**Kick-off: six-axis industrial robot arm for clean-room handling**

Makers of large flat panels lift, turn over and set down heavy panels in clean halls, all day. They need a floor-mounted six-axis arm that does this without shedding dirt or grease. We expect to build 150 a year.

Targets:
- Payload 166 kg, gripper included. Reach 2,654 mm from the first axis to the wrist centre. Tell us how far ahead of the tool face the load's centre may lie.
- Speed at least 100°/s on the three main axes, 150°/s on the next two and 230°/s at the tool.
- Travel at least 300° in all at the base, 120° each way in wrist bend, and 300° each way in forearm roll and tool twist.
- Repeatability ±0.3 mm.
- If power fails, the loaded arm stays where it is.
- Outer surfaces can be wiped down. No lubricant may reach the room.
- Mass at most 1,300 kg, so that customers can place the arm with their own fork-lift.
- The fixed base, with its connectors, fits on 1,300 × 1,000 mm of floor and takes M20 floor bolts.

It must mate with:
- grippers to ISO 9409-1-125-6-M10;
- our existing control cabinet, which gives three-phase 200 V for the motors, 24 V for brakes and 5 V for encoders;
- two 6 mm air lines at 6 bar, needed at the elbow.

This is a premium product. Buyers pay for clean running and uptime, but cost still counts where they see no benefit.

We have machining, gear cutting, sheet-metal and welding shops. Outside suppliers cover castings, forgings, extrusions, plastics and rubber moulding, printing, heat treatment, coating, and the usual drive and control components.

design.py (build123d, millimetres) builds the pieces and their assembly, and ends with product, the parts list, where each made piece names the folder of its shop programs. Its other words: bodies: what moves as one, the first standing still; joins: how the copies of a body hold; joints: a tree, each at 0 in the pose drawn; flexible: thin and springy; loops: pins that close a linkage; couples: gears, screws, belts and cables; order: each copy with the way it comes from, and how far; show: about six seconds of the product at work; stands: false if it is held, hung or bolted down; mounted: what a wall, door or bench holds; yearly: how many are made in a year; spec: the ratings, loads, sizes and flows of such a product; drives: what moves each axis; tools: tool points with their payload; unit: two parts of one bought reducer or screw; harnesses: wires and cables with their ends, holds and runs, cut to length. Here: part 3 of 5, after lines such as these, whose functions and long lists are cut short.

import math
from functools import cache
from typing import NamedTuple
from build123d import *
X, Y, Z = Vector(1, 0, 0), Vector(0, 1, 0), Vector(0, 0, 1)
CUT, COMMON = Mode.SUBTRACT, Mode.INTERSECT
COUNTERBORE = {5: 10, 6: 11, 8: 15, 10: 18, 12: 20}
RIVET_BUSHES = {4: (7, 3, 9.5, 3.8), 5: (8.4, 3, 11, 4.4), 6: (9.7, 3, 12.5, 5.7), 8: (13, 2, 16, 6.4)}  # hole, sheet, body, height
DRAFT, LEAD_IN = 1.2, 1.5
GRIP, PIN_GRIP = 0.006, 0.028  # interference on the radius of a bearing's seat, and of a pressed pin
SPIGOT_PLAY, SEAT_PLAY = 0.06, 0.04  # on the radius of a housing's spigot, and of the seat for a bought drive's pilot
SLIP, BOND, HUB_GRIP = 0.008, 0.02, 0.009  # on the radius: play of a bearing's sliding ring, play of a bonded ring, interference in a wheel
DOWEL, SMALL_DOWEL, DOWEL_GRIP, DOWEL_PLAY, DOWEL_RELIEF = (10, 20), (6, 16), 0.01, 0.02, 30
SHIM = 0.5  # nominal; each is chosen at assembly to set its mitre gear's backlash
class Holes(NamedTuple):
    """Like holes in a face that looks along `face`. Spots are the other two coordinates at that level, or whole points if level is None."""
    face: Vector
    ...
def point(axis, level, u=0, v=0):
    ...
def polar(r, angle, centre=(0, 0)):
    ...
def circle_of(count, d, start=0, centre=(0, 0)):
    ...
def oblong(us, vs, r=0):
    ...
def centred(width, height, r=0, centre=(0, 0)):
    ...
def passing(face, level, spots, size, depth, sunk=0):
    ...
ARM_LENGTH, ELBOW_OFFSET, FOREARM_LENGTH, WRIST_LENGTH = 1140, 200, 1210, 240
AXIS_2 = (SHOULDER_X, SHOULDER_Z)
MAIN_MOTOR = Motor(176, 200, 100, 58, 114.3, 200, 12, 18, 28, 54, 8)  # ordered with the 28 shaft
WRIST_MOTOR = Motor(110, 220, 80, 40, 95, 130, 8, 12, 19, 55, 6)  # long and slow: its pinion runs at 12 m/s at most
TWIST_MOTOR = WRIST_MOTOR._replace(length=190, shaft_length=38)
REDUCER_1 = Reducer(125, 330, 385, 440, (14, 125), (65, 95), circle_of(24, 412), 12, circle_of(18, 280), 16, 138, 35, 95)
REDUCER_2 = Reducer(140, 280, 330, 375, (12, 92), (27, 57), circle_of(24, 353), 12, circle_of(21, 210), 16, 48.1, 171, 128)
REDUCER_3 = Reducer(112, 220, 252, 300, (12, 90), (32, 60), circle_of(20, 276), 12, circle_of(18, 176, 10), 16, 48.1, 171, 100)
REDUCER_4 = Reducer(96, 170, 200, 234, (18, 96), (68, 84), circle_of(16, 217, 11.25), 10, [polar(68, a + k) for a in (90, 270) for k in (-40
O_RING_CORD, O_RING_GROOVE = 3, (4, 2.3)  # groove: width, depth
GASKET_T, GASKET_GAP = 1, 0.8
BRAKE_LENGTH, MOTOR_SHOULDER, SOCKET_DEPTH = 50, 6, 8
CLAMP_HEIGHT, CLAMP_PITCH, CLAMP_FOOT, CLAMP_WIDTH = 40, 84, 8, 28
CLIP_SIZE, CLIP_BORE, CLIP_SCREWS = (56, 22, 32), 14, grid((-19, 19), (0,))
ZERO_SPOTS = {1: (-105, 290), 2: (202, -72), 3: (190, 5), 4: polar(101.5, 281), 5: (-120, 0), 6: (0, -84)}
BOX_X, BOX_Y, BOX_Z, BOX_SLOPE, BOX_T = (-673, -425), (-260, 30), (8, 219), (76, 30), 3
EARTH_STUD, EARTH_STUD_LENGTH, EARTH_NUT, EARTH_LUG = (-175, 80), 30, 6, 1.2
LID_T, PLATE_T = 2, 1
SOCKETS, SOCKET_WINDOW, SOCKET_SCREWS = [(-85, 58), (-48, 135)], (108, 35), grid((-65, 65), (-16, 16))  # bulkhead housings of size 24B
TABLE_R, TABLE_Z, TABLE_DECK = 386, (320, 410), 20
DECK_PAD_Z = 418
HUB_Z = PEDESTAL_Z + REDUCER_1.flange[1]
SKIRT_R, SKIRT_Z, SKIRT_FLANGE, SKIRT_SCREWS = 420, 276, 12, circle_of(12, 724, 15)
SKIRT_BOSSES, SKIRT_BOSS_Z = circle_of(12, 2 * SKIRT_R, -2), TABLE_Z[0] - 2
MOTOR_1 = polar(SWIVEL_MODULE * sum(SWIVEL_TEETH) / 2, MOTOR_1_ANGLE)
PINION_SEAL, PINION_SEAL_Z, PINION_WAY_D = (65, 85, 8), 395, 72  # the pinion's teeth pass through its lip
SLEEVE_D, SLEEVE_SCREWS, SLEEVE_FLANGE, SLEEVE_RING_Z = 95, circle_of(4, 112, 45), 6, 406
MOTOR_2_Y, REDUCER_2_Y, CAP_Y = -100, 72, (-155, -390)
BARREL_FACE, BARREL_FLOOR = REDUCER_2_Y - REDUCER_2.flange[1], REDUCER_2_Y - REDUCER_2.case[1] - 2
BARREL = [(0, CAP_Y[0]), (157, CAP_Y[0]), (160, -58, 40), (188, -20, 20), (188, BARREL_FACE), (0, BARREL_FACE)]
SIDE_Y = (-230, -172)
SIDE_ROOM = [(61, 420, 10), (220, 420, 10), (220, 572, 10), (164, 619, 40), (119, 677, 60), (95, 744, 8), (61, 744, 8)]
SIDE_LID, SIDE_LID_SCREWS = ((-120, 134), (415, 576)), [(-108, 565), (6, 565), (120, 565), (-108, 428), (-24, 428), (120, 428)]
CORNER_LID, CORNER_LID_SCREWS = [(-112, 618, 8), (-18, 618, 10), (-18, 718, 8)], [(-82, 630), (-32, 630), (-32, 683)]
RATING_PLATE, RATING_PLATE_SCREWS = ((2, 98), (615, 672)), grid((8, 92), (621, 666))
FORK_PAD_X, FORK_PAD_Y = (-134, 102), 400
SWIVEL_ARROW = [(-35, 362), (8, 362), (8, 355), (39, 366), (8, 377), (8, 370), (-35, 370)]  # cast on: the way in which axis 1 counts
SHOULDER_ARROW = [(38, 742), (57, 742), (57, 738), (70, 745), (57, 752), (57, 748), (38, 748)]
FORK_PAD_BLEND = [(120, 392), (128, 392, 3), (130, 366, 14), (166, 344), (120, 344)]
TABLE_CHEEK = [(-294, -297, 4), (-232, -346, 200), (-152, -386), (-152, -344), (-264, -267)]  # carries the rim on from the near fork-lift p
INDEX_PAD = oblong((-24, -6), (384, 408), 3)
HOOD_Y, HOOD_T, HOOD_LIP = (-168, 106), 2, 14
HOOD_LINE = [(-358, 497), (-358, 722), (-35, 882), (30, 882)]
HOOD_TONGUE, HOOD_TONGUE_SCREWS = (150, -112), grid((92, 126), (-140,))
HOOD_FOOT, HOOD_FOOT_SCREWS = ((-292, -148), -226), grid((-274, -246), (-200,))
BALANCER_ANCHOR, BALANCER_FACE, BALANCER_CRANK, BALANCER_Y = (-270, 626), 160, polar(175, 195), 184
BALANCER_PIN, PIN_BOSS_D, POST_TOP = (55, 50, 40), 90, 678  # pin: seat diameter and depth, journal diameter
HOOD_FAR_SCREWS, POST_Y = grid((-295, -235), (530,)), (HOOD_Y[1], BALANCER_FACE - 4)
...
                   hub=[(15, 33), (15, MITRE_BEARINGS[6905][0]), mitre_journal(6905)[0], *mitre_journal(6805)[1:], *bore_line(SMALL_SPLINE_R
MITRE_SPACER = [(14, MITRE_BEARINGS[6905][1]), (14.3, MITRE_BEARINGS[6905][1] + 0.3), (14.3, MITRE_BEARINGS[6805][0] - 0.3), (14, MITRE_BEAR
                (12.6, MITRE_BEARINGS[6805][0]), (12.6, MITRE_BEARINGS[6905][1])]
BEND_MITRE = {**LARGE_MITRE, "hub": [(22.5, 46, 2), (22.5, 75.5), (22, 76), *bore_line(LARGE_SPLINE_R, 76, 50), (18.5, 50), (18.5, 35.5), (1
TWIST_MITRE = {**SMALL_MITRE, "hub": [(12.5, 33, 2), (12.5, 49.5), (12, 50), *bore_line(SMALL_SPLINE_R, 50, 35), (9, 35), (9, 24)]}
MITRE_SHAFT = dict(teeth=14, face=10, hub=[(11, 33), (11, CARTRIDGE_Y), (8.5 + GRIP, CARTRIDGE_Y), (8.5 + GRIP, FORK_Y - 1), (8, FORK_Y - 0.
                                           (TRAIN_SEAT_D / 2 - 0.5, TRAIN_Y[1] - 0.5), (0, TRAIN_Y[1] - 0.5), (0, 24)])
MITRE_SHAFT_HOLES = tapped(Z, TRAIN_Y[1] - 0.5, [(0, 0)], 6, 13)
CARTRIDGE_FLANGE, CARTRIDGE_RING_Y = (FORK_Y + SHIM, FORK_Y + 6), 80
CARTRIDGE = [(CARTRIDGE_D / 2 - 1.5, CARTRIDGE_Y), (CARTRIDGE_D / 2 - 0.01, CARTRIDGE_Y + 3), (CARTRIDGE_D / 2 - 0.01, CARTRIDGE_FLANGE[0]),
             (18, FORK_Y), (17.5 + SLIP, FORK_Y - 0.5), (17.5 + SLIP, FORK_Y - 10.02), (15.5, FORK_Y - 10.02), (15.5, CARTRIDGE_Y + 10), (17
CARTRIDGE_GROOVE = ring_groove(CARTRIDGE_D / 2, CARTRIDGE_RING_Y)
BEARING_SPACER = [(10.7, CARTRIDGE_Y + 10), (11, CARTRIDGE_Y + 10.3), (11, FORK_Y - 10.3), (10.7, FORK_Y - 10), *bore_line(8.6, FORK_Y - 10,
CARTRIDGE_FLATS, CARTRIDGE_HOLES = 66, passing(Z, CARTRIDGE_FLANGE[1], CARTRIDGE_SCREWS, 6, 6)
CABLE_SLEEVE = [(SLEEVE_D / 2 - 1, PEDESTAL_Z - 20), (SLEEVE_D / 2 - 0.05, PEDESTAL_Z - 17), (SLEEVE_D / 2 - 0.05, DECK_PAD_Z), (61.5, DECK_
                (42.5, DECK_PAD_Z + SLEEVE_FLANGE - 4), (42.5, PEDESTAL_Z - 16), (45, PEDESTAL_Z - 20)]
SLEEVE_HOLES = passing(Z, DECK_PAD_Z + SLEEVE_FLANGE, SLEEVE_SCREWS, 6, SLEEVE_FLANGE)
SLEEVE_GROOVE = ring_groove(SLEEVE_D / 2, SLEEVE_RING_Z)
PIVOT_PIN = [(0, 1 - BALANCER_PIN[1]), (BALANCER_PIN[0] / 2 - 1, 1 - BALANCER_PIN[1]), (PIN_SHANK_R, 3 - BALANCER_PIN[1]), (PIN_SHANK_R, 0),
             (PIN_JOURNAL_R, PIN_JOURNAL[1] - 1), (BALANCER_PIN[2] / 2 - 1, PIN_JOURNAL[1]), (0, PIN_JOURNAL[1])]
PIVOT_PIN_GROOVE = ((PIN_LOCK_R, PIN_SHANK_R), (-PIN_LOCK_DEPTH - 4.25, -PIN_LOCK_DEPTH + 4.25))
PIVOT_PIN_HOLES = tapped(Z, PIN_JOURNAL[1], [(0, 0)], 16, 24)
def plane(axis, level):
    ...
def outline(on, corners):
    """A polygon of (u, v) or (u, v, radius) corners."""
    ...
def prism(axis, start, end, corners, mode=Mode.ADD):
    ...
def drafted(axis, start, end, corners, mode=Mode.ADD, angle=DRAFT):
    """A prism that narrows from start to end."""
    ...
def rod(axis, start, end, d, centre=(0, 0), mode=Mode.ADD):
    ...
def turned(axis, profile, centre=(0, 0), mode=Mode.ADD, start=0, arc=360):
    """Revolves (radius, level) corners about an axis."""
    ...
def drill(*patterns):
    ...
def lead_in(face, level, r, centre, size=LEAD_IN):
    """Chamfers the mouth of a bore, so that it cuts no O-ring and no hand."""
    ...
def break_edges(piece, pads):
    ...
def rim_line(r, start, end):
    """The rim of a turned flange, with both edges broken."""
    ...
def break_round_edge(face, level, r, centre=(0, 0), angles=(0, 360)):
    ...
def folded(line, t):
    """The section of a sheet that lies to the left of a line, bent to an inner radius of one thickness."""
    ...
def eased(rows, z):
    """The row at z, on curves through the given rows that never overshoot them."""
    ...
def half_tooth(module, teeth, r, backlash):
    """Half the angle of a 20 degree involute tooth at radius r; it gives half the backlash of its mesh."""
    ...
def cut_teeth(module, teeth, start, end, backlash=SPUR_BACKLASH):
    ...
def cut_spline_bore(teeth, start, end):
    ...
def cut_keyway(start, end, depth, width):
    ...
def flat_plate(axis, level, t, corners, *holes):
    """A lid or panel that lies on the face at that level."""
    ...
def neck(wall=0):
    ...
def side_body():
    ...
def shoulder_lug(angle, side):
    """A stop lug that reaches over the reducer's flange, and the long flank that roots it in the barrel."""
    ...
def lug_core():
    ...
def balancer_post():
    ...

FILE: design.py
def frame_casting(stock=0):
    low, top = TABLE_Z
    under = top - TABLE_DECK
    with BuildPart() as frame:
        # table, with the hub that takes reducer 1 and the gear room above it
        turned(Z, [(SLEEVE_D / 2 - stock, under), (190, under, 5), (190, HUB_Z + 34), (REDUCER_1.case_seat - stock, HUB_Z + 34), (REDUCER_1.case_seat - stock, HUB_Z - stock), (224 + stock / 6, HUB_Z - stock),
                   (220, under, 10), (366, under, 8), (366, low + 32, 6), (346, low + 28, 5), (346, low - stock), (TABLE_R + 2, low - stock), (TABLE_R + 2, low + 1), (TABLE_R, top, 12), (SLEEVE_D / 2 - stock, top)])
        turned(Z, [(380, low + 2), (418, low + 2), (418, 352, 4), (432, 356, 4), (432, 402, 8), (380, 402)], start=135, arc=84)  # rear guard rim
        turned(Z, [(350, 369), (414, 369, 6), (414, 388, 6), (350, 388)], mode=CUT, start=138, arc=78)
        for side in (-1, 1):  # fork-lift pads
            prism(Z, low + 2, 402, oblong(FORK_PAD_X, (side * 350, side * (FORK_PAD_Y - 7))))
            for x in FORK_PAD_X:
                prism(Z, low + 1, 404, oblong((x - 22, x + 22), (side * 348, side * (FORK_PAD_Y + stock)), 0))
            prism(Z, low + 2, 402, [(x, side * y, *radius) for x, y, *radius in FORK_PAD_BLEND])
        prism(Z, low + 2, 402, TABLE_CHEEK)
        prism(X, TABLE_R - 12, TABLE_R + 5, INDEX_PAD)
        prism(Y, 7 - FORK_PAD_Y, 4 - FORK_PAD_Y, SWIVEL_ARROW)
        prism(Y, *SWIVEL_LUG_Y, SWIVEL_LUG)  # meets the stop pin; its root spans from hub to rim
        prism(Y, 208, 370, SWIVEL_LUG_ROOT)
        add(lug_core(), mode=CUT)
        turned(Z, ZERO_BOSS, ZERO_SPOTS[1])
        # shoulder
        add(neck())
        add(side_body())
        prism(Y, SIDE_Y[1] - 5, -112, [(45, 400), (45, 760), (250, 760), (250, 400)])
        prism(Y, -165, -114, oblong((50, 230), (700, HOOD_LINE[-1][1] - HOOD_T), 8))
        add(neck(16), mode=CUT)
        prism(Y, SIDE_Y[0] + 20, -140, SIDE_ROOM, CUT)
        turned(Y, oblong((0, 162), (CAP_Y[0] - 90, CAP_Y[0])), AXIS_2, CUT)
        turned(Y, BARREL, AXIS_2, start=-90)
        add([shoulder_lug(*lug) for lug in SHOULDER_LUGS])
        rod(Y, BARREL_FACE - 1, BARREL_FACE + stock, 2 * BARREL[-2][0], AXIS_2)
        rod(Y, CAP_Y[0] - 20, CAP_Y[0], 2 * CAP_SCREW_R, AXIS_2)
        turned(Y, [(0, -200), (138, -200), (138, MOTOR_2_Y + 4, 3), (124, MOTOR_2_Y + 4), (124, MOTOR_2_Y - stock), (MAIN_MOTOR.seat - stock, MOTOR_2_Y - stock), *motor_seat(MOTOR_2_Y, stock),
                   (143, MOTOR_2_Y + 28, 3), (143, BARREL_FLOOR + stock), (REDUCER_2.case_seat - stock, BARREL_FLOOR + stock), (REDUCER_2.case_seat - stock, 30), (0, 30)], AXIS_2, CUT)
        prism(Z, under - 5, top + 5, oblong((228, 300), (-118, -12), 12), CUT)
        prism(Y, SIDE_Y[0], SIDE_Y[1] - 14, oblong((-96, 108), (440, 553), 15), CUT)  # pocket for a brake release switch, an option that is not fitted
        prism(Y, SIDE_Y[0], SIDE_Y[0] - 2, SHOULDER_ARROW)
        # posts and pads on the deck
        prism(Z, under + 5, HOOD_LINE[0][1] - 7, oblong((-290, -230), (-220, -176), 6))
        prism(Y, *POST_RIB_Y, POST_RIB)
        add(balancer_post())
        rod(Y, POST_Y[1], BALANCER_FACE + stock, PIN_BOSS_D, BALANCER_ANCHOR)
        deck = frame.faces().filter_by_position(Axis.Z, top - 0.01, top + 0.01).sort_by(SortBy.AREA)[-1]
        fillet([edge for foot in deck.inner_wires() if len(foot.edges()) > 1 for edge in foot.edges()], 4.5)
        prism(Z, under + 5, DECK_PAD_Z + stock, DECK_PAD)
        for level, pad in JUNCTION_PADS.items():
            prism(Z, under + 5, level, pad)
        prism(Z, DECK_PAD_Z - 3, DECK_PAD_Z + stock, SLEEVE_RELIEF, CUT)
        rod(Z, under + 5, DECK_PAD_Z + stock, 112, DECK_CLAMP)
        prism(Z, under + 5, DECK_PAD_Z, centred(*CLIP_SIZE[:2], 8, DECK_CLIP))
        prism(Z, under + 8, LEDGE_Z + stock, LEDGE)
        rod(Z, under - 1, top + 15, SLEEVE_D - 2 * stock, mode=CUT)
        rod(Z, DECK_PAD_Z - MOTOR_SHOULDER + stock, top + 15, 2 * (MAIN_MOTOR.seat - stock), MOTOR_1, CUT)
        rod(Z, under - 8, top + 15, PINION_WAY_D, MOTOR_1, CUT)
    return frame.part


def motor_seat(face, stock):
    """Pilot and lip seal seat of a coaxial main motor, through a wall of 28"""
    return [(MAIN_MOTOR.seat - stock, face + 6 - stock), (35 - stock, face + 6 - stock), (35 - stock, face + 22 - stock), (29, face + 22 - stock), (29, face + 28)]


def make_turning_frame():
    with BuildPart() as frame:
        add(frame_casting())
        break_edges(frame, FRAME_PADS)
        rod(Y, BALANCER_FACE - BALANCER_PIN[1], BALANCER_FACE, BALANCER_PIN[0], BALANCER_ANCHOR, CUT)  # milled from solid, so that a riser feeds the post through its head
        rod(Z, PINION_SEAL_Z, DECK_PAD_Z, PINION_SEAL[1], MOTOR_1, CUT)
        for mouth in FRAME_MOUTHS.values():
            lead_in(*mouth)
        drill(*FRAME_HOLES.values())
    return frame.part


def skirt_casting(stock=0):
    top = TABLE_Z[0]
    with BuildPart() as skirt:
        turned(Z, [(348, top - SKIRT_FLANGE), (403, top - SKIRT_FLANGE, 3), (405, SKIRT_Z), (SKIRT_R, SKIRT_Z, 2), (SKIRT_R + 1, top - SKIRT_FLANGE), (SKIRT_R, top - 3, 4), (392, top - 3), (391, top + stock), (349, top + stock)])
        with Locations(*SKIRT_BOSSES):
            add(make_turned([(0, SKIRT_Z + 1), (12, SKIRT_Z + 1, 2), (13, top - SKIRT_FLANGE), (12, SKIRT_BOSS_Z, 4), (0, SKIRT_BOSS_Z)]))
    return skirt.part


def make_skirt_ring():
    with BuildPart() as skirt:
        add(skirt_casting())
        drill(SKIRT_HOLES, SKIRT_BOSS_HOLES)
    return skirt.part


def make_hood_back():
    with BuildPart() as back:
        prism(Y, HOOD_Y[0] + HOOD_T, HOOD_Y[1] - HOOD_T, folded([(HOOD_TONGUE[0], HOOD_LINE[-1][1]), *HOOD_LINE[-2::-1]], HOOD_T))
        prism(Z, 870, 890, [(HOOD_LINE[-1][0], HOOD_TONGUE[1], 8), (200, HOOD_TONGUE[1]), (200, 200), (HOOD_FAR_X, 200), (HOOD_FAR_X, 25, 8), (HOOD_LINE[-1][0], 25, 8)], CUT)
        drill(passing(Z, HOOD_LINE[-1][1], HOOD_TONGUE_SCREWS, 12, HOOD_T))
    return back.part


def make_hood_near_side():
    low = HOOD_LINE[0][1]
    with BuildPart() as side:
        prism(Y, HOOD_Y[0], HOOD_Y[0] + HOOD_T, [*HOOD_LINE, (HOOD_LINE[-1][0], low)])
        prism(X, *HOOD_FOOT[0], folded([(HOOD_FOOT[1], low - 7 + HOOD_LIP), (HOOD_FOOT[1], low - 7), (HOOD_Y[0] + HOOD_T, low - 7), (HOOD_Y[0] + HOOD_T, low)], HOOD_T))
        drill(passing(-Z, low - 7, HOOD_FOOT_SCREWS, 8, HOOD_T))
    return side.part


def make_hood_far_side():
    return flat_plate(-Y, HOOD_Y[1], HOOD_T, [*HOOD_LINE[:3], (HOOD_FAR_X, HOOD_LINE[-1][1]), (HOOD_FAR_X, 540, 10), (-140, 540, 10), (-160, HOOD_LINE[0][1], 10)], HOOD_FAR_HOLES)


def cap_body(wall=0, past=0):
    """The shoulder cap as a solid, less its wall; `past` runs it on beyond the rim and the chute's mouth."""
    half, drop = CAP_CHUTE
    rim, end = CAP_Y
    flare = (CAP_LINE[0][0] - CAP_LINE[1][0]) / (rim - CAP_LINE[1][1])
    line = [(CAP_LINE[0][0] + flare * 40, rim + 40), *CAP_LINE[1:]]
    if wall:
        line = [(u, v, c[2] - wall if len(c) > 2 else 0) for (u, v, _), c in zip(folded([c[:2] for c in line[::-1]], wall)[len(line):], line)]
    with BuildPart() as cap:
        turned(Y, [(0, line[0][1]), *line], start=90)
        prism(Z, -drop - past, 0, [(-half - 8 + wall, rim + 40), (-half + wall, end + wall + 0.2, 10 - wall), (half - wall, end + wall + 0.2, 10 - wall), (half + 8 - wall, rim + 40)])
        split(bisect_by=plane(Y, rim - COVER_GAP + past), keep=Keep.TOP)
    return cap.part


def make_shoulder_cap():
    with BuildPart() as cap:
        add(cap_body())
        add(cap_body(CAP_WALL, 2), mode=CUT)
        drill(*CAP_HOLES)
    return cap.part


def make_conduit_bracket():
    with BuildPart() as bracket:
        prism(X, 180, 290, folded([(252, LEDGE_Z), (BRACKET_Y + BRACKET_T, LEDGE_Z), (BRACKET_Y + BRACKET_T, LEDGE_Z + 30)], BRACKET_T))
        prism(Y, BRACKET_Y, BRACKET_Y + BRACKET_T, [(180, LEDGE_Z + 30), (290, LEDGE_Z + 30), (365, 515, 40), (378, 590, 10), (424, 598, 8), (424, 640, 10), (310, 622, 20), (180, 556, 20)])
        drill(passing(-Z, LEDGE_Z, LEDGE_SCREWS, 8, BRACKET_T), BRACKET_HOLES)
    return bracket.part


def make_side_lid():
    return flat_plate(-Y, SIDE_Y[0], LID_T, oblong(*SIDE_LID, 8), passing(Y, SIDE_Y[0], SIDE_LID_SCREWS, 6, LID_T))


def make_corner_lid():
    return flat_plate(-Y, SIDE_Y[0], LID_T, CORNER_LID, passing(Y, SIDE_Y[0], CORNER_LID_SCREWS, 6, LID_T))


def make_rating_plate():
    return flat_plate(-Y, SIDE_Y[0], PLATE_T, oblong(*RATING_PLATE, 2), passing(Y, SIDE_Y[0], RATING_PLATE_SCREWS, 3, PLATE_T))


def make_cable_sleeve():
    return make_turned(CABLE_SLEEVE, SLEEVE_HOLES, groove=SLEEVE_GROOVE)


def make_balancer_pin():
    return make_turned(PIVOT_PIN, PIVOT_PIN_HOLES, groove=PIVOT_PIN_GROOVE)

# ================================================================ lower arm
def arm_beam(wall=0):
    """The arm's box section between the hubs; its side faces fall away from the middle for draft."""
    sections = []
    start, end = ARM_ROWS[0][0] + 3 * wall, ARM_ROWS[-1][0] - 3 * wall
    for k in range(25):
        z, rear, front, inner, outer = eased(ARM_ROWS, start + (end - start) * k / 24)
        if wall:
            inner = max(inner + wall, UPPER_HUB["floor"] + 4 if z > ARM_LENGTH / 2 else LOWER_HUB["floor"] + 4)
        rear, front, outer, r = rear + wall, front - wall, outer - wall, ARM_CORNER - wall
        fall = math.tan(math.radians(DRAFT))
        sections.append(outline(plane(Z, z), [(0, inner), (front, inner + fall * front, r), (front, outer - fall * front, r), (0, outer), (rear, outer + fall * rear, r), (rear, inner - fall * rear, r)]))
    with BuildPart() as beam:
        loft(sections)
    return beam.part


def stop_sector(stock):
    with BuildPart() as sector:
        turned(Y, [(188, REDUCER_2_Y - stock), (254, REDUCER_2_Y - stock), (254, 128), (170, 128), (170, 80), (188, 80)], start=55, arc=68)
        fillet(sector.edges().filter_by(Axis.Y).sort_by(SortBy.LENGTH)[-2:], 16)
    return sector.part


def arm_body(stock=0):
    with BuildPart() as arm:
        add(arm_beam())
        for hub, reducer in ((LOWER_HUB, REDUCER_2), (UPPER_HUB, REDUCER_3)):
            lip, seat = hub["face"] - HUB_PILOT, reducer.carrier_seat - stock
            turned(Y, [(0, hub["face"] + 2), (46, hub["face"] + 2), (46, hub["face"] - stock), (seat, hub["face"] - stock), (seat, lip), (hub["r"] - 24, lip), (hub["r"] - 18, lip + 8), (hub["r"], lip + 8, 4),
                       (hub["r"], hub["back"] - 2, 12), (hub["cover"] - 1, hub["back"] - 2), (hub["cover"] - 1, hub["back"] + stock), (0, hub["back"] + stock)], (0, hub["z"]))
        # seats of the stop blocks and spare stop holes
        add(stop_sector(stock))
        rod(Y, REDUCER_2_Y - stock, 125, ZERO_BOSS_D, ZERO_SPOTS[2])
        prism(Y, REDUCER_2_Y + 9, 123, ZERO_BOSS_BLEND)
        for xs, ys, zs in ARM_EDGE_PADS:
            drafted(X, *xs, oblong(ys, zs, 10), angle=6)
        prism(Y, *ZERO_EAR_Y, ZERO_EAR)
        prism(Y, STOP_SHELF_Y, 140, [(-62, 272, 10), (70, 272), (70, 340, 6), (-62, 340, 20)])
        prism(Y, STOP_BLOCKS[1][1] - stock, 134, STOP_PADS[0])
        prism(Y, STOP_BLOCKS[2][1] - stock, 115, STOP_PADS[1])
        for xs, zs in BRACKET_PADS:
            prism(Y, BRACKET_PAD_Y, 150, oblong(xs, zs, 5))
            fillet(arm.edges(Select.NEW), 3)
        rod(Y, 96, BALANCER_FACE + stock, PIN_BOSS_D, BALANCER_CRANK)
        rod(Y, BALANCER_FACE - BALANCER_PIN[1] + stock, BALANCER_FACE + stock, BALANCER_PIN[0] - 2 * stock, BALANCER_CRANK, CUT)
        turned(Y, oblong((100, LOWER_HUB["recess"] + 12), (LOWER_HUB["floor"] + 6, LOWER_HUB["back"] - 18), 8), mode=CUT, start=-140, arc=310)  # evens out the wall, but for the root of the balancer's pin
        prism(Y, 295, ARM_CLAMP_Y + stock, ARM_CLAMP_PAD)
        for hub in (LOWER_HUB, UPPER_HUB):
            turned(Y, [(0, hub["floor"] - HUB_DISH), (46, hub["floor"] - HUB_DISH, 6), (46, hub["floor"] + stock), (hub["recess"], hub["floor"] + stock), (hub["recess"], hub["back"] + stock),
                       (hub["cover"] + 2, hub["back"] + stock), (hub["cover"] + 2, hub["back"] + 6), (hub["cover"] + 22, hub["back"] + 120), (0, hub["back"] + 120)], (0, hub["z"]), CUT)
    return arm.part


def arm_room():
    """The beam's hollow. It opens only into the hubs' recesses, under the seats of their covers"""
    with BuildPart() as room:
        add(arm_beam(ARM_WALL))
        for hub in (LOWER_HUB, UPPER_HUB):
            rim, under = hub["cover"] + 2 + ARM_WALL, hub["back"] - 18
            turned(Y, [(0, under), (rim, under, 8), (rim, hub["back"] + 6), (rim + 20, hub["back"] + 120), (0, hub["back"] + 120)], (0, hub["z"]), CUT)
        x, y, z = STOP_BLOCKS[2]
        rod(Y, y, y + 44, 2 * STOP_SPIGOT[0], (x, z), CUT)
    return room.part


def make_lower_arm():
    with BuildPart() as arm:
        add(arm_body())
        break_edges(arm, ARM_PADS)
        break_round_edge(Y, BALANCER_FACE, PIN_BOSS_D / 2, BALANCER_CRANK, CRANK_BOSS_EDGE)
        add(arm_room(), mode=CUT)
        drill(*ARM_HOLES.values())
    return arm.part


def make_scale_plate():
    (_, edge), _ = SCALE_PLATE
    with BuildPart() as plate:
        prism(Z, 0, PLATE_T, oblong(*SCALE_PLATE, 2))
        for v, length in SCALE_TICKS.items():
            prism(Z, PLATE_T - TICK, PLATE_T, oblong((edge - length, edge), (v - TICK / 2, v + TICK / 2)), CUT)
        drill(passing(Z, PLATE_T, SCALE_SCREWS, 4, PLATE_T))
    return plate.part


def make_stop_block():
    """Its seat is z = 0; a buffer goes on either end."""
    with BuildPart() as block:
        prism(Z, 0, STOP_BLOCK[2], centred(*STOP_BLOCK[:2], 2))
        turned(Z, STOP_BLOCK_SPIGOT)
        drill(*STOP_BLOCK_HOLES)
    return block.part


def make_buffer(size=BUFFER):
    high, wide, long = size
    with BuildPart() as buffer:
        drafted(Z, 0, long, centred(wide, high, 5), angle=1)
        fillet(buffer.edges().group_by(Axis.Z)[-1], 3)
        drill(Holes(Z, long, [(0, 0)], BUFFER_TUBE[1] - 0.3, long, sunk=(COUNTERBORE[8], long - BUFFER_SEAT)))
    return buffer.part


def make_large_buffer():
    return make_buffer(LARGE_BUFFER)


# ================================================================ elbow
def facet(corners, inset):
    """The plane of one of the elbow cover's facets, looking outward."""
    a, b, c = (point(Y, COVER_SIDE, *COVER_FACE[p]) if isinstance(p, str) else Vector(p) for p in corners)
    normal = (b - a).cross(c - a).normalized()
    normal = normal if normal.Y < 0 else -normal
    return Plane(a - normal * inset, z_dir=normal)


@cache
def cover_heart():
    """The elbow cover's solid, drawn in by the radius of its edges."""
    far = COVER_RIM + 60
    with BuildSketch() as rim:
        add(outline(Plane.XY, COVER_OUTLINE))
        offset(amount=60 * math.tan(math.radians(COVER_DRAFT)) - COVER_ROUND, kind=Kind.INTERSECTION)
    with BuildPart() as crook:
        Box(1500, 1500, 1500)
        for corners in COVER_CROOK:
            split(bisect_by=facet(corners, COVER_ROUND), keep=Keep.TOP)
    with BuildPart() as heart:
        extrude(plane(Y, far) * rim.sketch, far - COVER_SIDE - COVER_ROUND, taper=COVER_DRAFT)
        for corners in COVER_FACETS:
            split(bisect_by=facet(corners, COVER_ROUND), keep=Keep.BOTTOM)
        add(crook.part, mode=CUT)
        for corner, radius in COVER_BLENDS.items():
            slopes = heart.edges().filter_by(lambda edge: edge.bounding_box().size.Y > 10)
            fillet(slopes.sort_by_distance(point(Y, COVER_SIDE, *COVER_FACE[corner]))[0], radius)
    return heart.part


def cover_body(wall=0, past=0):
    """The elbow cover as a solid, less its wall; `past` runs it on beyond the rim and the collar."""
    r = COVER_COLLAR_R - wall
    with BuildPart() as cover:
        add(cover_heart())
        offset(amount=COVER_ROUND - wall)
        prism(X, 340, COVER_COLLAR_X + past, [(-r, ELBOW_OFFSET - r, r - 1), (-r, ELBOW_OFFSET + r, r - 1), (100, ELBOW_OFFSET + r + 4), (100, ELBOW_OFFSET - r - 4)])
        split(bisect_by=plane(Y, COVER_RIM - COVER_GAP + past), keep=Keep.TOP)
    return cover.part


def make_elbow_cover():
    with BuildPart() as cover:
        add(cover_body())
        collar = cover.faces().filter_by(lambda face: face.bounding_box().max.X > COVER_COLLAR_X - 0.1)
        fillet(collar.edges().filter_by(lambda edge: edge.bounding_box().max.X < COVER_COLLAR_X - 1 and edge.center().Y < COVER_RIM - 1), 2.1)
        add(cover_body(COVER_WALL, 2), mode=CUT)
        for holes in (COVER_HOLES, *COVER_RIM_HOLES):
            drill(holes)
    return cover.part


def elbow_casting(stock=0):
    back, front, wall = GEAR_CASE_X[0] - stock, GEAR_CASE_X[1] + stock, GEAR_CASE_X[0] + 1
    with BuildPart() as housing:
        prism(Y, *BEAM_Y, BEAM)
        fillet(housing.edges().group_by(Axis.Y)[0].filter_by(lambda edge: edge.bounding_box().min.Z > 160), BEAM_ROUND)
        prism(X, wall, GEAR_ROOM_X[1], oblong((-100, BEAM_Y[1]), (GEAR_CASE_FLOOR, 260)))
        fillet(housing.edges(Select.NEW).filter_by(lambda edge: abs(edge.center().X - wall) < 0.01 and edge.center().Z > 100 and edge.center().Y < 40), BEAM_FILLET)
        prism(Y, BEAM_Y[0], ELBOW_FACE - 3, BEAM_ROOT)
        turned(X, [(0, wall), (97, wall, 8), (97, 298, 5), (108, 306, 3), (108, front), (0, front)], AXIS_4)
        prism(X, wall, GEAR_CASE_X[1] - 11, GEAR_CASE_PLAN)
        for side, plan in ELBOW_RIB.items():
            prism(Y, BEAM_Y[1] - 4, side, plan)
        prism(X, 100, wall, centred(TWIST_MOTOR.square + 6, TWIST_MOTOR.square + 4, 9, WRIST_MOTORS[6]), CUT)
        prism(X, back, wall, MOTOR_PAD)
        for ear in TOOLING_EARS:
            prism(X, *TOOLING_EAR_X, centred(24, 24, 4, ear))
        turned(Y, [(0, MOTOR_3_Y - stock), (144, MOTOR_3_Y - stock), (144, MOTOR_3_Y + 3), (ELBOW_DRUM_R, MOTOR_3_Y + 3, 8), *COLLAR, (0, BEAM_Y[1])], start=180)
        prism(Y, MOTOR_3_Y, BEAM_Y[1], [polar(side, COLLAR_FLAT_ANGLE + 90, polar(out, COLLAR_FLAT_ANGLE)) for side, out, _ in oblong((-70, 70), (COLLAR_FLAT, COLLAR_R[1] + 1))], CUT)
        prism(Y, *ELBOW_LUG_Y, ELBOW_LUG)
        for centre in BACK_PLATE_SCREWS:
            rod(Y, -10, ELBOW_FACE - 3, 38 if math.hypot(*centre) < 180 else 20, [c * 0.94 for c in centre])
            rod(Y, -4, COVER_RIM, 20, centre)
        prism(Y, BEAM_Y[0] + BEAM_WALL, BEAM_Y[1] - BEAM_WALL, ELBOW_ROOM, CUT)
        rod(Y, -60, 0, 60, ELBOW_WINDOW, CUT)
        rod(X, GEAR_ROOM_STEP, GEAR_ROOM_X[1], 174, AXIS_4, CUT)
        rod(X, GEAR_ROOM_X[1] - 1, front, GEAR_CASE_BORE - 2 * stock, AXIS_4, CUT)
        rod(X, GEAR_ROOM_X[0], GEAR_ROOM_STEP, TWIST_ROOMS[0], AXIS_4, CUT)
        rod(X, back, GEAR_ROOM_STEP + 10, TWIST_ROOMS[1], WRIST_MOTORS[6], CUT)
        rod(X, back, back + MOTOR_SHOULDER, 2 * (WRIST_MOTOR.seat - stock), WRIST_MOTORS[6], CUT)
        for axis in (4, 5):
            rod(X, *GEAR_ROOM_X, 100, WRIST_MOTORS[axis], CUT)
            rod(X, back, GEAR_ROOM_X[0] + 1, 2 * (WRIST_MOTOR.seat - stock), WRIST_MOTORS[axis], CUT)
        turned(Y, [(0, -70), (MAIN_MOTOR.seat - stock, -70), *motor_seat(MOTOR_3_Y, stock), (120, MOTOR_3_Y + 28, 5), (120, -8 + stock), (REDUCER_3.case_seat - stock, -8 + stock),
                   (REDUCER_3.case_seat - stock, ELBOW_FACE + stock), (COLLAR_R[0], ELBOW_FACE + stock, COLLAR_FILLET), (COLLAR_R[0], 70), (0, 70)], mode=CUT, start=180)
    return housing.part


def make_elbow_housing():
    with BuildPart() as housing:
        add(elbow_casting())
        rod(X, GEAR_ROOM_X[0] - 8, GEAR_ROOM_X[0], BEARINGS[6001][1] - 2 * GRIP, AXIS_4, CUT)
        rod(X, GEAR_ROOM_X[0] - 11, GEAR_ROOM_X[0], 22, AXIS_4, CUT)
        for mouth in ELBOW_MOUTHS.values():
            lead_in(*mouth)
        drill(*ELBOW_HOLES.values())
    return housing.part


# ================================================================ forearm and wrist
def forearm_profile():
    """From the spigot at the elbow to the recess at the wrist, and back through the seats of seal and bearing."""
    rear, front, floor, elbow_r, wrist_r = GEAR_CASE_X[1], FOREARM_END, FOREARM_FLOOR, GEAR_CASE_BORE / 2 - SPIGOT_PLAY, REDUCER_4.case_seat
    return [(elbow_r - 1, rear - 20), (elbow_r, rear - 19), (elbow_r, rear), *rim_line(ELBOW_FLANGE_R, rear, rear + FOREARM_FLANGE), (TUBE_R, rear + FOREARM_FLANGE, 5), (TUBE_R, 715), (TUBE_R + 2, 720),
            (TUBE_R + 2, front - WRIST_FLANGE, 8), *rim_line(WRIST_FLANGE_R, front - WRIST_FLANGE, front), (wrist_r + 1, front), (wrist_r, front - LEAD_IN), (wrist_r, floor),
            (37, floor), (36, floor - 1), (36, SHAFT_SEAL_X), (31, SHAFT_SEAL_X), (31, floor - 16), (TUBE_BORE_R, floor - 22, 8),
            (TUBE_BORE_R, rear + 20, 8), (36, rear + 14), (36, rear + 8), (40 - GRIP, rear + 8), (40 - GRIP, rear - 19), (41, rear - 20)]


def forearm_casting(profile):
    with BuildPart() as forearm:
        turned(X, profile, start=-90)
        for x in FOREARM_BEADS:
            turned(X, oblong((TUBE_R - 4, TUBE_R + 4), (x - 3, x + 3), 2.5), start=-90)
        drafted(Y, 65, CONDUIT_BLOCK_Y, oblong(CONDUIT_BLOCK_X, (-22, 22), 6))
        fillet(forearm.edges(Select.NEW), 3)
        for centre in FOREARM_HOLES["tool pads"].spots:
            rod(Z, 66, FOREARM_HOLES["tool pads"].level, 26, centre)
            fillet(forearm.edges(Select.NEW), 3)
    return forearm.part


def make_forearm():
    with BuildPart() as forearm:
        add(forearm_casting(forearm_profile()))
        for groove in (FOREARM_GROOVE, CIRCLIP_GROOVE):
            turned(X, oblong(*groove), mode=CUT, start=-90)
        drill(*FOREARM_HOLES.values())
    return forearm.part


def make_name_plate():
    with BuildPart() as plate:
        turned(X, oblong((TUBE_R, TUBE_R + PLATE_T), NAME_PLATE_X), start=180 - NAME_PLATE_ANGLE, arc=2 * NAME_PLATE_ANGLE)
        drill(*[passing(point(X, 0, *polar(1, a)), None, [point(X, x, *polar(TUBE_R + PLATE_T, a))], 4, 3) for x, a in NAME_PLATE_SCREWS])
    return plate.part


def make_conduit_block():
    with BuildPart() as block:
        prism(Y, CONDUIT_BLOCK_Y, BLOCK_FACE, CONDUIT_BLOCK_PLAN)
        prism(Y, CONDUIT_BLOCK_Y, BLOCK_SLOT[0], centred(60, BLOCK_SLOT[2], 0, (ELBOW_CLAMP.X, BLOCK_SLOT[1])), CUT)
        extrude(outline(Plane(ELBOW_CLAMP_SEAT), centred(CLAMP_WIDTH + 8, 160)), 30, mode=CUT)
        drill(*CONDUIT_BLOCK_HOLES.values())
    return block.part


def make_roll_housing():
    with BuildPart() as housing:
        turned(X, ROLL_OUTSIDE + ROLL_INSIDE, start=-90)
        drill(*ROLL_HOLES.values())
    return housing.part


def wrist_body_casting(stock=0):
    rear, cored = ROLL_X[1] + 1, min(stock, 1.9)
    with BuildPart() as body:
        turned(X, [(0, REDUCER_4_X - stock), (REDUCER_4.carrier_seat - stock, REDUCER_4_X - stock), (REDUCER_4.carrier_seat - stock, rear - stock), (NECK_FLANGE_R, rear - stock),
                   (NECK_FLANGE_R, rear + 8, 2), (96, rear + 8, 2), (96, rear + 16, 4), (81, NECK_X, 4), (0, NECK_X)], start=-90)
        turned(X, [(0, NECK_X), (SCREW_SEAT_R[1], NECK_X), (SCREW_SEAT_R[1], SCREW_SEAT_X + stock), (SCREW_SEAT_R[0], SCREW_SEAT_X + stock), (SCREW_SEAT_R[0], SCREW_SEAT_X), (0, SCREW_SEAT_X)], start=-90)
        loft([outline(plane(X, x), centred(*size)) for x, size in NECK_FLARE.items()])
        prism(X, max(NECK_FLARE), 0, centred(*NECK_SIZE))
        turned(Y, [(0, REDUCER_5_Y - stock), (HEAD_R, REDUCER_5_Y - stock), (HEAD_R, -38, 4), (60, -30, 6), (60, HEAD_SIDE - 1, 8), (50, HEAD_SIDE - 1), (50, HEAD_SIDE + stock), (0, HEAD_SIDE + stock)])
        rod(X, -HEAD_FRONT, HEAD_FRONT + stock, 101)
        prism(X, HEAD_FRONT + stock, 90, oblong((0, 70), (-60, 60)), CUT)
        rod(X, HEAD_FRONT + stock, 90, 104, mode=CUT)
        turned(X, [(0, NECK_CORE[0][1]), *NECK_CORE, (0, NECK_CORE[-1][1])], mode=CUT, start=90)
        rod(Y, -70, MITRE_BORE_Y, MITRE_BORE + 2 * (SEAT_PLAY - cored), mode=CUT)
        rod(Y, -70, 70, 80, mode=CUT)
    return body.part


def make_wrist_body():
    with BuildPart() as body:
        add(wrist_body_casting())
        for d, floor in NECK_SEATS.values():
            turned(X, oblong((0, d / 2), (floor, HEAD_FRONT)), mode=CUT, start=90)
        rod(Y, HEAD_SIDE - HEAD_SEAL[2] - BEARINGS[6813][2], HEAD_SIDE, BEARINGS[6813][1] - 2 * GRIP, mode=CUT)
        lead_in(*HEAD_MOUTH)
        break_round_edge(-X, ROLL_X[1] + 1, NECK_FLANGE_R, angles=(-90, 270))
        break_round_edge(X, SCREW_SEAT_X, SCREW_SEAT_R[1], angles=(-90, 270))
        drill(*WRIST_BODY_HOLES.values())
    return body.part


def fork_blend():
    with BuildPart() as blend:
        loft([outline(plane(X, x), centred(2 * FORK_Y - 1, 2 * half, FORK_CORNER)) for x, half in FORK_BLEND.items()])
        split(bisect_by=plane(Y, FORK_GAP[0]), keep=Keep.TOP)
    return blend.part


def fork_casting(stock=0):
    front, ring = FORK_FRONT + stock, BEND_COVER_Y[0] - stock
    with BuildPart() as fork:
        prism(Y, -FORK_Y, FORK_GAP[0], oblong((0, front), (-FORK_Z, FORK_Z)))
        prism(Y, *FORK_GAP, [(61, 0, 39), (61 + FORK_Z, -FORK_Z), (front, -FORK_Z), (front, FORK_Z), (61 + FORK_Z, FORK_Z)])  # the bridge, cut back to pass the neck
        prism(Y, FORK_GAP[1], FORK_Y - 2, [(-66, -66, 65), (70, -66, 60), (125, -FORK_Z, 30), (front, -FORK_Z), (front, FORK_Z), (125, FORK_Z, 30), (70, 66, 60), (-66, 66, 65)])
        prism(X, -100, front, centred(2 * FORK_Y, 2 * FORK_Z, FORK_CORNER), COMMON)
        add(fork_blend())
        prism(Y, FORK_GAP[1] + 5, FORK_Y + stock, GEAR_COVER_PLAN)
        turned(Y, [(0, ring), (BEND_RING_R, ring), (BEND_RING_R, -84, 10), (112, FORK_GAP[0], 6), (0, FORK_GAP[0])], start=180)
        turned(Y, [(0, -130), (FORK_SEAT - stock, -130), (FORK_SEAT - stock, -99 - stock), (91, -99 - stock), (91, -66), (0, -66)], mode=CUT, start=180)
        for x in (0, TRANSFER_X):
            rod(Y, CARTRIDGE_Y, 100, CARTRIDGE_D - 2 * stock, (x, 0), CUT)
        rod(Y, -44, CARTRIDGE_Y, 66, (TRANSFER_X, 0), CUT)
        rod(X, TRANSFER_X, front, 70, mode=CUT)
        rod(X, FORK_FRONT - NOSE_RECESS + stock, front, NOSE_SPIGOT_D - 2 * stock, mode=CUT)
    return fork.part


def make_tilting_housing():
    with BuildPart() as fork:
        add(fork_casting())
        rod(Y, FORK_Y - IDLER_SEAT[1], FORK_Y, IDLER_SEAT[0], (IDLER_X, 0), CUT)
        for mouth in CARTRIDGE_MOUTHS:
            lead_in(*mouth)
        drill(*FORK_HOLES.values())
    return fork.part


def make_bend_cover():
    with BuildPart() as cover:
        turned(Y, BEND_COVER_OUTSIDE + BEND_COVER_INSIDE)
        drill(*BEND_COVER_HOLES.values())
    return cover.part


def make_bend_cap():
    with BuildPart() as cap:
        turned(Y, folded(BEND_CAP_LINE, BEND_CAP_WALL))
        drill(BEND_CAP_HOLES)
    return cap.part


def make_gear_cover():
    with BuildPart() as cover:
        prism(Y, FORK_Y, GEAR_COVER_Y, GEAR_COVER_PLAN)
        fillet(cover.edges().group_by(Axis.Y)[-1], 3)
        prism(Y, FORK_Y, GEAR_COVER_Y - 5, GEAR_COVER_ROOM, CUT)
        drill(GEAR_COVER_HOLES, GEAR_COVER_GREASE)
    return cover.part


def make_gear_cover_gasket():
    with BuildPart() as gasket:
        prism(Y, FORK_Y, FORK_Y + GASKET_T, GEAR_COVER_PLAN)
        prism(Y, FORK_Y, FORK_Y + GASKET_T, GEAR_COVER_ROOM, CUT)
        drill(passing(-Y, FORK_Y, GEAR_COVER_SCREWS, 6, GASKET_T))
    return gasket.part


def make_flange_housing():
    with BuildPart() as housing:
        turned(X, NOSE_OUTSIDE + NOSE_INSIDE, start=-90)
        prism(X, FORK_FRONT - 10, NOSE_END, centred(2 * FORK_Y, 2 * FORK_Z, FORK_CORNER), COMMON)
        turned(X, oblong(*face_groove(CASE_O_RING[5], FORK_FRONT, 1)), mode=CUT)
        drill(*NOSE_HOLES.values())
    return housing.part


def make_twist_scale():
    (first, last), face, edge = TWIST_SCALE_ANGLES, NOSE_R + PLATE_T, TWIST_SCALE_X[1]
    wide = math.degrees(TICK / face)
    with BuildPart() as strip:
        turned(X, oblong((NOSE_R, face), TWIST_SCALE_X), start=first, arc=last - first)
        for angle, length in SCALE_TICKS.items():
            turned(X, oblong((face - TICK, face + 1), (edge - length / 2, edge + 1)), mode=CUT, start=(first + last - wide) / 2 + angle, arc=wide)
    return strip.part


def make_tool_flange():
    with BuildPart() as flange:
        turned(X, TOOL_FLANGE, start=-90)
        drill(*TOOL_FLANGE_HOLES.values())
    return flange.part

def back_plate(region, tabs):
    """The part of the elbow's back wall that lies in a region; each part comes off with the lower arm in place."""
    with BuildSketch() as plan:
        add(outline(Plane.XY, BACK_PLATE))
        offset(amount=-BACK_PLATE_INSET)
        Circle(REDUCER_3.flange_d / 2 + 2, mode=CUT)
        add(outline(Plane.XY, region), mode=COMMON)
    with BuildPart() as plate:
        extrude(plane(Y, COVER_RIM) * plan.sketch, BACK_PLATE_T, dir=Y)
        for k in tabs:
            tip, heel = (Plane(COVER_TABS[k]).to_local_coords((COVER_WALLS[k] * Pos(0, along, -COVER_WALL)).position) for along in (COVER_TAB_SCREW + 10, 0))
            heel += (heel - tip) * (BACK_PLATE_T + heel.Y) / (tip.Y - heel.Y)
            side_view = Plane(COVER_TABS[k] * Plane.YZ.location)
            extrude(outline(side_view, oblong((-5, 5), (-14, 0))), COVER_TAB_WIDTH / 2 + 4, both=True, mode=CUT)
            extrude(outline(side_view, folded([(tip.Y, tip.Z), (heel.Y, heel.Z), (heel.Y, -16)], BACK_PLATE_T)), COVER_TAB_WIDTH / 2, both=True)
        drill(passing(-Y, COVER_RIM, BACK_PLATE_SCREWS, 5, BACK_PLATE_T), *[COVER_TAB_HOLES[k] for k in tabs])
    return plate.part


def cable_window(grow=0):
    return centred(*(side + 2 * grow for side in CABLE_WINDOW["size"]), CABLE_WINDOW["r"] + grow, CABLE_WINDOW["centre"])


def make_upper_back_plate():
    with BuildPart() as plate:
        add(back_plate([(-300, 0.5), (0, 0.5), (74, 100), (74, 169, 6), (207, 273), (400, 273), (400, 400), (-300, 400)], (0, 1, 2)))
        prism(Y, 50, 70, cable_window(), CUT)
        for x, z in ELBOW_TIES:
            for side in (-1, 1):
                prism(Y, 50, 70, centred(12, 5, 2, (x, z + side * 11)), CUT)
        drill(AIR_OUTLETS)
    return plate.part


def make_lower_back_plate():
    return back_plate([(-300, -0.5), (0, -0.5), polar(140, -6), polar(190, -6), (400, -300), (-300, -300)], (3,))


def make_chin_plate():
    return back_plate([(140, 15), (166, 15), (256, 80), (400, 80), (400, 100), (206, 100), (206, 138, 4), (76, 138), (76, 100)], ())


def make_cover_strap():
    top = COVER_SIDE + COVER_WALL
    with BuildPart() as strap:
        prism(Z, *STRAP_Z, folded([(-2, top + STRAP_T), (STRAP_X, top + STRAP_T), (STRAP_X, MOTOR_3_Y), (-138, MOTOR_3_Y)], STRAP_T))
        drill(passing(Y, MOTOR_3_Y, STRAP_SCREWS, 8, STRAP_T), STRAP_HOLES)
    return strap.part


def make_cable_mast():
    with BuildPart() as mast:
        prism(Y, -55, 55, folded([(CLAMP_HEIGHT, MAST_CLAMP_Z + 20), (CLAMP_HEIGHT, MAST_CLAMP_Z - 45), (MAST_X, MAST_CLAMP_Z - 105), (MAST_X, DECK_PAD_Z), (132, DECK_PAD_Z)], STRAP_T))
        drill(passing(-Z, DECK_PAD_Z, MAST_SCREWS, 8, STRAP_T), MAST_HOLES)
    return mast.part


def make_junction_bracket():
    with BuildPart() as bracket:
        prism(X, *JUNCTION_X, folded([(JUNCTION_Y[1], JUNCTION_Z), (JUNCTION_Y[0], JUNCTION_Z), (JUNCTION_Y[0], JUNCTION_FOOT_Z), (JUNCTION_Y[1] - 5, JUNCTION_FOOT_Z)], BOX_T))
        prism(Z, JUNCTION_Z - BOX_T, JUNCTION_Z, centred(*SOCKET_WINDOW, 3, JUNCTION_SOCKET), CUT)
        drill(*JUNCTION_HOLES.values())
    return bracket.part


def hub_cover(hub):
    with BuildPart() as cover:
        rod(Y, hub["back"], hub["back"] + LID_T, 2 * hub["cover"], (0, hub["z"]))
        drill(passing(-Y, hub["back"], cover_spots(hub), 5, LID_T))
    return cover.part


def make_lower_hub_cover():
    return hub_cover(LOWER_HUB)


def make_upper_hub_cover():
    return hub_cover(UPPER_HUB)


# ================================================================ turned pieces and gears, each about its own z axis
def make_turned(profile, *holes, groove=None):
    with BuildPart() as piece:
        turned(Z, profile)
        if groove:
            turned(Z, oblong(*groove), mode=CUT)
        drill(*holes)
    return piece.part


def make_cartridge():
    with BuildPart() as cartridge:
        turned(Z, CARTRIDGE, start=90)
        turned(Z, oblong(*CARTRIDGE_GROOVE), mode=CUT, start=90)
        prism(Z, 0, 200, centred(CARTRIDGE_FLATS, 100), COMMON)
        drill(CARTRIDGE_HOLES)
    return cartridge.part


def make_cartridge_shim():
    """Open on one side, where the cartridge's flange has its flat, and cut back on the other for the foot of the idler's pin."""
    with BuildPart() as shim:
        turned(Z, oblong((CARTRIDGE_D / 2 + 0.2, 45), (FORK_Y, CARTRIDGE_FLANGE[0])), start=45, arc=270)
        split(bisect_by=plane(X, IDLER_FOOT_R + 1 - IDLER_X), keep=Keep.TOP)
        drill(passing(-Z, FORK_Y, CARTRIDGE_SCREWS, 6, SHIM))
    return shim.part


def spur_gear(gear):
    with BuildPart() as wheel:
        turned(Z, gear.profile)
        cut_teeth(gear.module, gear.teeth, *gear.span, gear.backlash)
        if gear.keyway:
            cut_keyway(0, gear.length, *gear.keyway)
        drill(*gear.holes)
    return wheel.part


def shaft_length(axis):
    return SHAFTS[axis]["x"][1] - SHAFTS[axis]["x"][0]


def spline_span(axis):
    return shaft_length(axis) - SHAFTS[axis]["spline"], shaft_length(axis)


def shaft_profile(axis):
    """A drive shaft: at the rear the seat of its wheel; at the front the neck in which the hob runs out, and a spline with a lead-in."""
    shaft, (start, length) = SHAFTS[axis], spline_span(axis)
    r, bore, seat, tip = shaft["d"] / 2, shaft["bore"] / 2, shaft["seat"][0] / 2 + GRIP, SPLINE_MODULE * (shaft["teeth"] / 2 + 1)
    neck, rear = tip - 2.5 * SPLINE_MODULE, -SHAFT_JOURNAL[2] * (axis == 6)
    outside = [(seat - 0.5, rear), (seat, rear + 0.5), (seat, shaft["seat"][1]), (r - 0.4, shaft["seat"][1]), (r, shaft["seat"][1] + 0.8)]
    track = [(r, length - SEAL_TRACK), (tip, length - SEAL_TRACK), (tip, start - SPLINE_NECK)] if axis == 4 else [(r, start - SPLINE_NECK)]
    outside += [*track, (neck, start - SPLINE_NECK), (neck, start), (tip - 0.1, start), (tip - 0.1, length - 2), (tip - 1.3, length)]
    if axis == 4:
        guide, (_, ring, width) = GUIDES[4][1] / 2, BEARINGS[6806]
        return [*outside, (guide, length), (guide, length - GUIDES[4][2]), (bore, length - GUIDES[4][2]), (bore, width), (ring / 2 + BOND, width), (ring / 2 + BOND, 0)]
    if axis == 5:
        return [*outside, (bore, length), (bore, 0)]
    journal, end = SHAFT_JOURNAL[0] / 2, -SHAFT_JOURNAL[1]
    return [*outside, (0, length), (0, end), (journal - 0.5, end), (journal, end + 0.5), (journal, rear)]


def key_plan(centre=0):
    return centred(*WHEEL_KEY[:2], 2.45, (0, centre))


def drive_shaft(axis):
    seat = SHAFTS[axis]["seat"][0] / 2
    with BuildPart() as shaft:
        turned(Z, shaft_profile(axis), start=180)
        cut_teeth(SPLINE_MODULE, SHAFTS[axis]["teeth"], *spline_span(axis), SPLINE_BACKLASH)
        prism(X, seat - WHEEL_KEY_SEAT, seat + 1, key_plan(SHAFTS[axis]["key"]), CUT)
    return shaft.part


def on_cone(distance, height, cone):
    """(radius, z) of a point that lies at a cone distance from the apex and `height` above the pitch cone, as measured at the heel."""
    return (distance + height * distance / cone) * math.sqrt(0.5), (distance - height * distance / cone) * math.sqrt(0.5)


def mitre_profile(mitre):
    cone = MITRE_MODULE * mitre["teeth"] * math.sqrt(0.5)
    toe, front, back = cone - mitre["face"], mitre["hub"][-1][1], mitre["hub"][0][1]
    return [(toe * math.sqrt(2) - front, front), on_cone(toe, MITRE_ADDENDUM, cone), on_cone(cone, MITRE_ADDENDUM, cone), (cone * math.sqrt(2) - back, back), *mitre["hub"]]


def mitre_gap(teeth):
    """One tooth gap at the heel, as a line from tip to tip: involute flanks on the back cone and a full round root."""
    cone, virtual = MITRE_MODULE * teeth * math.sqrt(0.5), teeth * math.sqrt(2)
    flank = [polar(cone + h, 180 / virtual - half_tooth(MITRE_MODULE, virtual, cone + h, MITRE_BACKLASH), (-cone, 0)) for h in (MITRE_ADDENDUM + 0.8, 0, -2.2)]
    with BuildLine() as gap:
        side = ThreePointArc(*flank)
        TangentArc(flank[2], (flank[2][0], -flank[2][1]), tangent=side % 1)
        ThreePointArc(*[(u, -v) for u, v in flank[::-1]])
    return Plane((cone * math.sqrt(0.5), 0, cone * math.sqrt(0.5)), (1, 0, -1), (1, 0, 1)) * Wire(gap.edges())


def mitre_gear(mitre):
    """A straight mitre gear with its apex at the origin."""
    sections = [scale(Face(mitre_gap(mitre["teeth"]).close()), factor, about=(0, 0, 0)) for factor in (0.6, 1.1)]
    with BuildPart() as gap:
        loft(sections, ruled=True)
    with BuildPart() as gear:
        turned(Z, mitre_profile(mitre))
        with PolarLocations(0, mitre["teeth"], 180 / mitre["teeth"]):
            add(gap.part, mode=CUT)
        if "spline" in mitre:
            cut_spline_bore(mitre["spline"], 0, LARGE_STEM + 1)
        else:
            prism(X, TRAIN_SEAT_D / 2 - 3, TRAIN_SEAT_D, centred(TRAIN_KEY[0], TRAIN_KEY[1], 2.45, (0, TRAIN_KEY_Z)), CUT)
            drill(MITRE_SHAFT_HOLES)
    return gear.part


def make_bearing_spacer():
    return make_turned(BEARING_SPACER)


def make_idler_pin():
    return make_turned(IDLER_PIN)


def make_centre_gear():
    return spur_gear(CENTRE_GEAR)


def make_swivel_pinion():
    return spur_gear(SWIVEL_PINION)


def make_train_gear():
    return spur_gear(TRAIN_GEAR)


def make_idler_gear():
    return spur_gear(IDLER)


def make_roll_pinion():
    return spur_gear(motor_pinion(4))


def make_bend_pinion():
    return spur_gear(motor_pinion(5))


def make_twist_pinion():
    return spur_gear(motor_pinion(6))


def make_roll_gear():
    return spur_gear(shaft_wheel(4))


def make_bend_gear():
    return spur_gear(shaft_wheel(5))


def make_twist_gear():
    return spur_gear(shaft_wheel(6))


def make_outer_shaft():
    return drive_shaft(4)


def make_middle_shaft():
    return drive_shaft(5)


def make_inner_shaft():
    return drive_shaft(6)


def make_large_mitre_gear():
    return mitre_gear(LARGE_MITRE)


def make_small_mitre_gear():
    return mitre_gear(SMALL_MITRE)


def make_bend_input_mitre():
    return mitre_gear(BEND_MITRE)


def make_twist_input_mitre():
    return mitre_gear(TWIST_MITRE)


def make_mitre_spacer():
    return make_turned(MITRE_SPACER)


def make_seal_ring():
    return make_turned(SEAL_RING)


def make_mitre_gear_shaft():
    return mitre_gear(MITRE_SHAFT)


# ================================================================ bought parts
@cache
def make_screw(size, length):
    """ISO 4762."""
    head, socket = {3: (5.5, 2.5), 4: (7, 3), 5: (8.5, 4), 6: (10, 5), 8: (13, 6), 10: (16, 8), 12: (18, 10), 16: (24, 14)}[size]
    with BuildPart() as screw:
        turned(Z, [(0, -length), (size / 2 - 0.5, -length), (size / 2, 0.5 - length), (size / 2, 0), (head / 2, 0), (head / 2, 0.9 * size), (head / 2 - 0.1 * size, size), (0, size)])
        prism(Z, 0.45 * size, size, hexagon(socket), CUT)
    return screw.part


def hexagon(flats):
    return circle_of(6, flats / math.cos(math.radians(30)))


def make_set_screw(size, length):
    """ISO 4026."""
    with BuildPart() as screw:
        turned(Z, [(0, -length), (size / 2 - 0.6, -length), (size / 2, 0.6 - length), (size / 2, 0), (0, 0)])
        prism(Z, -0.6 * size, 0, hexagon(size / 2), CUT)
    return screw.part


def make_dowel(d, length):
    """A diamond pin: shank p6, head e7. The head bears on two lands only, so that it clocks a joint and leaves the centring, along x, to the pilot."""
    shank, head, step, land, slope = d / 2 + DOWEL_GRIP, d / 2 - DOWEL_PLAY, length / 2 - 0.5, d / 6, math.tan(math.radians(DOWEL_RELIEF))
    waist = land / 2 + head * slope
    with BuildPart() as pin:
        turned(Z, [(0, 0), (d / 2 - 0.3, 0), (shank, 1), (shank, step), (head, step), (head, length - 1), (d / 2 - 0.3, length), (0, length)])
        for side in (-1, 1):
            prism(Z, step, length, [(0, -waist / slope), (side * waist, 0), (0, waist / slope), (side * d, d), (side * d, -d)], CUT)
    return pin.part


def make_rivet_bush(size):
    """Its shank ends flush with the sheet's face at z = 0."""
    hole, sheet, body, height = RIVET_BUSHES[size]
    return make_turned([(size / 2, 0), (hole / 2, 0), (hole / 2, -sheet), (body / 2, -sheet), (body / 2, -sheet - height), (size / 2, -sheet - height)])


def make_nut(size, flats, height, flange=0):
    with BuildPart() as nut:
        prism(Z, 0, height, hexagon(flats))
        if flange:
            rod(Z, 0, 1.2, flange)
        rod(Z, 0, height, size, mode=CUT)
    return nut.part


def make_earth_stud():
    return make_turned([(0, 0), (2.5, 0), (3, -0.5), (3, 0.5 - EARTH_STUD_LENGTH), (2.5, -EARTH_STUD_LENGTH), (0, -EARTH_STUD_LENGTH)])


def make_circlip():
    with BuildPart() as clip:
        turned(Z, oblong((35.5, CIRCLIP_GROOVE[0][1]), (-2.5, 0)), start=15, arc=330)
        drill(Holes(Z, 0, [polar(38, angle) for angle in (-20, 20)], 3, 2.5))
    return clip.part


def make_grommet():
    with BuildPart() as grommet:
        prism(Y, COVER_RIM, COVER_RIM + BACK_PLATE_T, cable_window())
        for level in (COVER_RIM - 1.5, COVER_RIM + BACK_PLATE_T):
            prism(Y, level, level + 1.5, cable_window(3))
        prism(Y, 50, 70, cable_window(-2), CUT)
    return grommet.part


def make_ring(bore, outside, width):
    return make_turned(oblong((bore / 2, outside / 2), (0, width)))


def make_bearing(number):
    """Inner ring with its raceway, and outer ring with the ring of balls."""
    bore, outside, width = BEARINGS[number]
    r, depth = bore / 2, (outside - bore) / 2
    land, race, rim = r + 0.32 * depth, r + 0.2 * depth, r + 0.68 * depth
    inner_ring = make_turned([(r, 0), (land, 0), (land, 0.3 * width), (race, 0.3 * width), (race, 0.7 * width), (land, 0.7 * width), (land, width), (r, width)])
    half = [(race + 0.03, 0.3 * width + 0.03), (land + 0.1, 0.3 * width + 0.03), (land + 0.1, 0.3), (rim, 0.3), (rim, 0), (r + depth, 0)]
    return inner_ring, make_turned(half + [(u, width - z) for u, z in half[::-1]])


def make_o_ring(bore):
    with BuildPart() as ring:
        Torus((bore + O_RING_CORD) / 2, O_RING_CORD / 2)
    return ring.part


def face_groove(bore, level=0, way=-1):
    """Radii and levels of the groove for an O-ring in a face."""
    middle = (bore + O_RING_CORD) / 2
    return (middle - O_RING_GROOVE[0] / 2, middle + O_RING_GROOVE[0] / 2), (level, level + way * O_RING_GROOVE[1])


def make_lip_seal(bore, outside, width):
    a, b = bore / 2, outside / 2
    return make_turned([(a + 1.5, 0), (b, 0), (b, width), (b - 2, width), (b - 2, 2), (a + 3.5, 2), (a + 2.5, width - 1), (a, width - 1), (a, width - 2)])


def make_motor_frame(motor):
    """Flange face at z = 0, shaft along +z, sockets on +x."""
    half, rotor, stack = motor.square / 2, 0.29 * motor.square, BRAKE_LENGTH + 20 - motor.length
    with BuildPart() as frame:
        prism(Z, -motor.flange, 0, centred(motor.square, motor.square, motor.screw))
        prism(Z, BRAKE_LENGTH - motor.length, -motor.flange, motor_section(motor))
        turned(Z, [(0, 0), (motor.pilot_d / 2 - 0.02, 0), (motor.pilot_d / 2 - 0.02, 3), (motor.pilot_d / 2 - 1, 4), (0, 4)])
        turned(Z, [(0, 4), (motor.shaft_d / 2 + 3.05, 4), (motor.shaft_d / 2 + 3.05, -24.9), (rotor + 0.6, -24.9), (rotor + 0.6, stack - 0.1), (10.05, stack - 0.1), (10.05, -motor.length), (0, -motor.length)], mode=CUT)
        turned(Z, oblong(*face_groove(MOTOR_O_RING[motor])), mode=CUT)
        drill(passing(Z, 0, motor_spots(motor), motor.screw, motor.flange))
        if motor is not MAIN_MOTOR:  # angled M23 socket
            rod(X, half - 2, half + 18, 24, (0, -112))
            rod(Z, WRIST_POWER.Z, -98, 26, (WRIST_POWER.X, 0))
    return frame.part


def motor_section(motor):
    half = motor.square / 2
    flat = (motor.bolt_circle / 2 - motor.screw - 2) * math.sqrt(2) - half
    return [(half, -flat), (half, flat), (flat, half), (-flat, half), (-half, flat), (-half, -flat), (-flat, -half), (flat, -half)]


def make_motor_brake(motor):
    with BuildPart() as brake:
        prism(Z, -motor.length, BRAKE_LENGTH - motor.length, motor_section(motor))
        rod(Z, -motor.length, 0, 22, mode=CUT)
        rod(Z, BRAKE_LENGTH - motor.length - 12, 0, 0.6 * motor.square + 2, mode=CUT)
        if motor is MAIN_MOTOR:  # M40 socket
            rod(X, motor.square / 2, MAIN_POWER.X, 40, (0, MAIN_POWER.Z))
    return brake.part
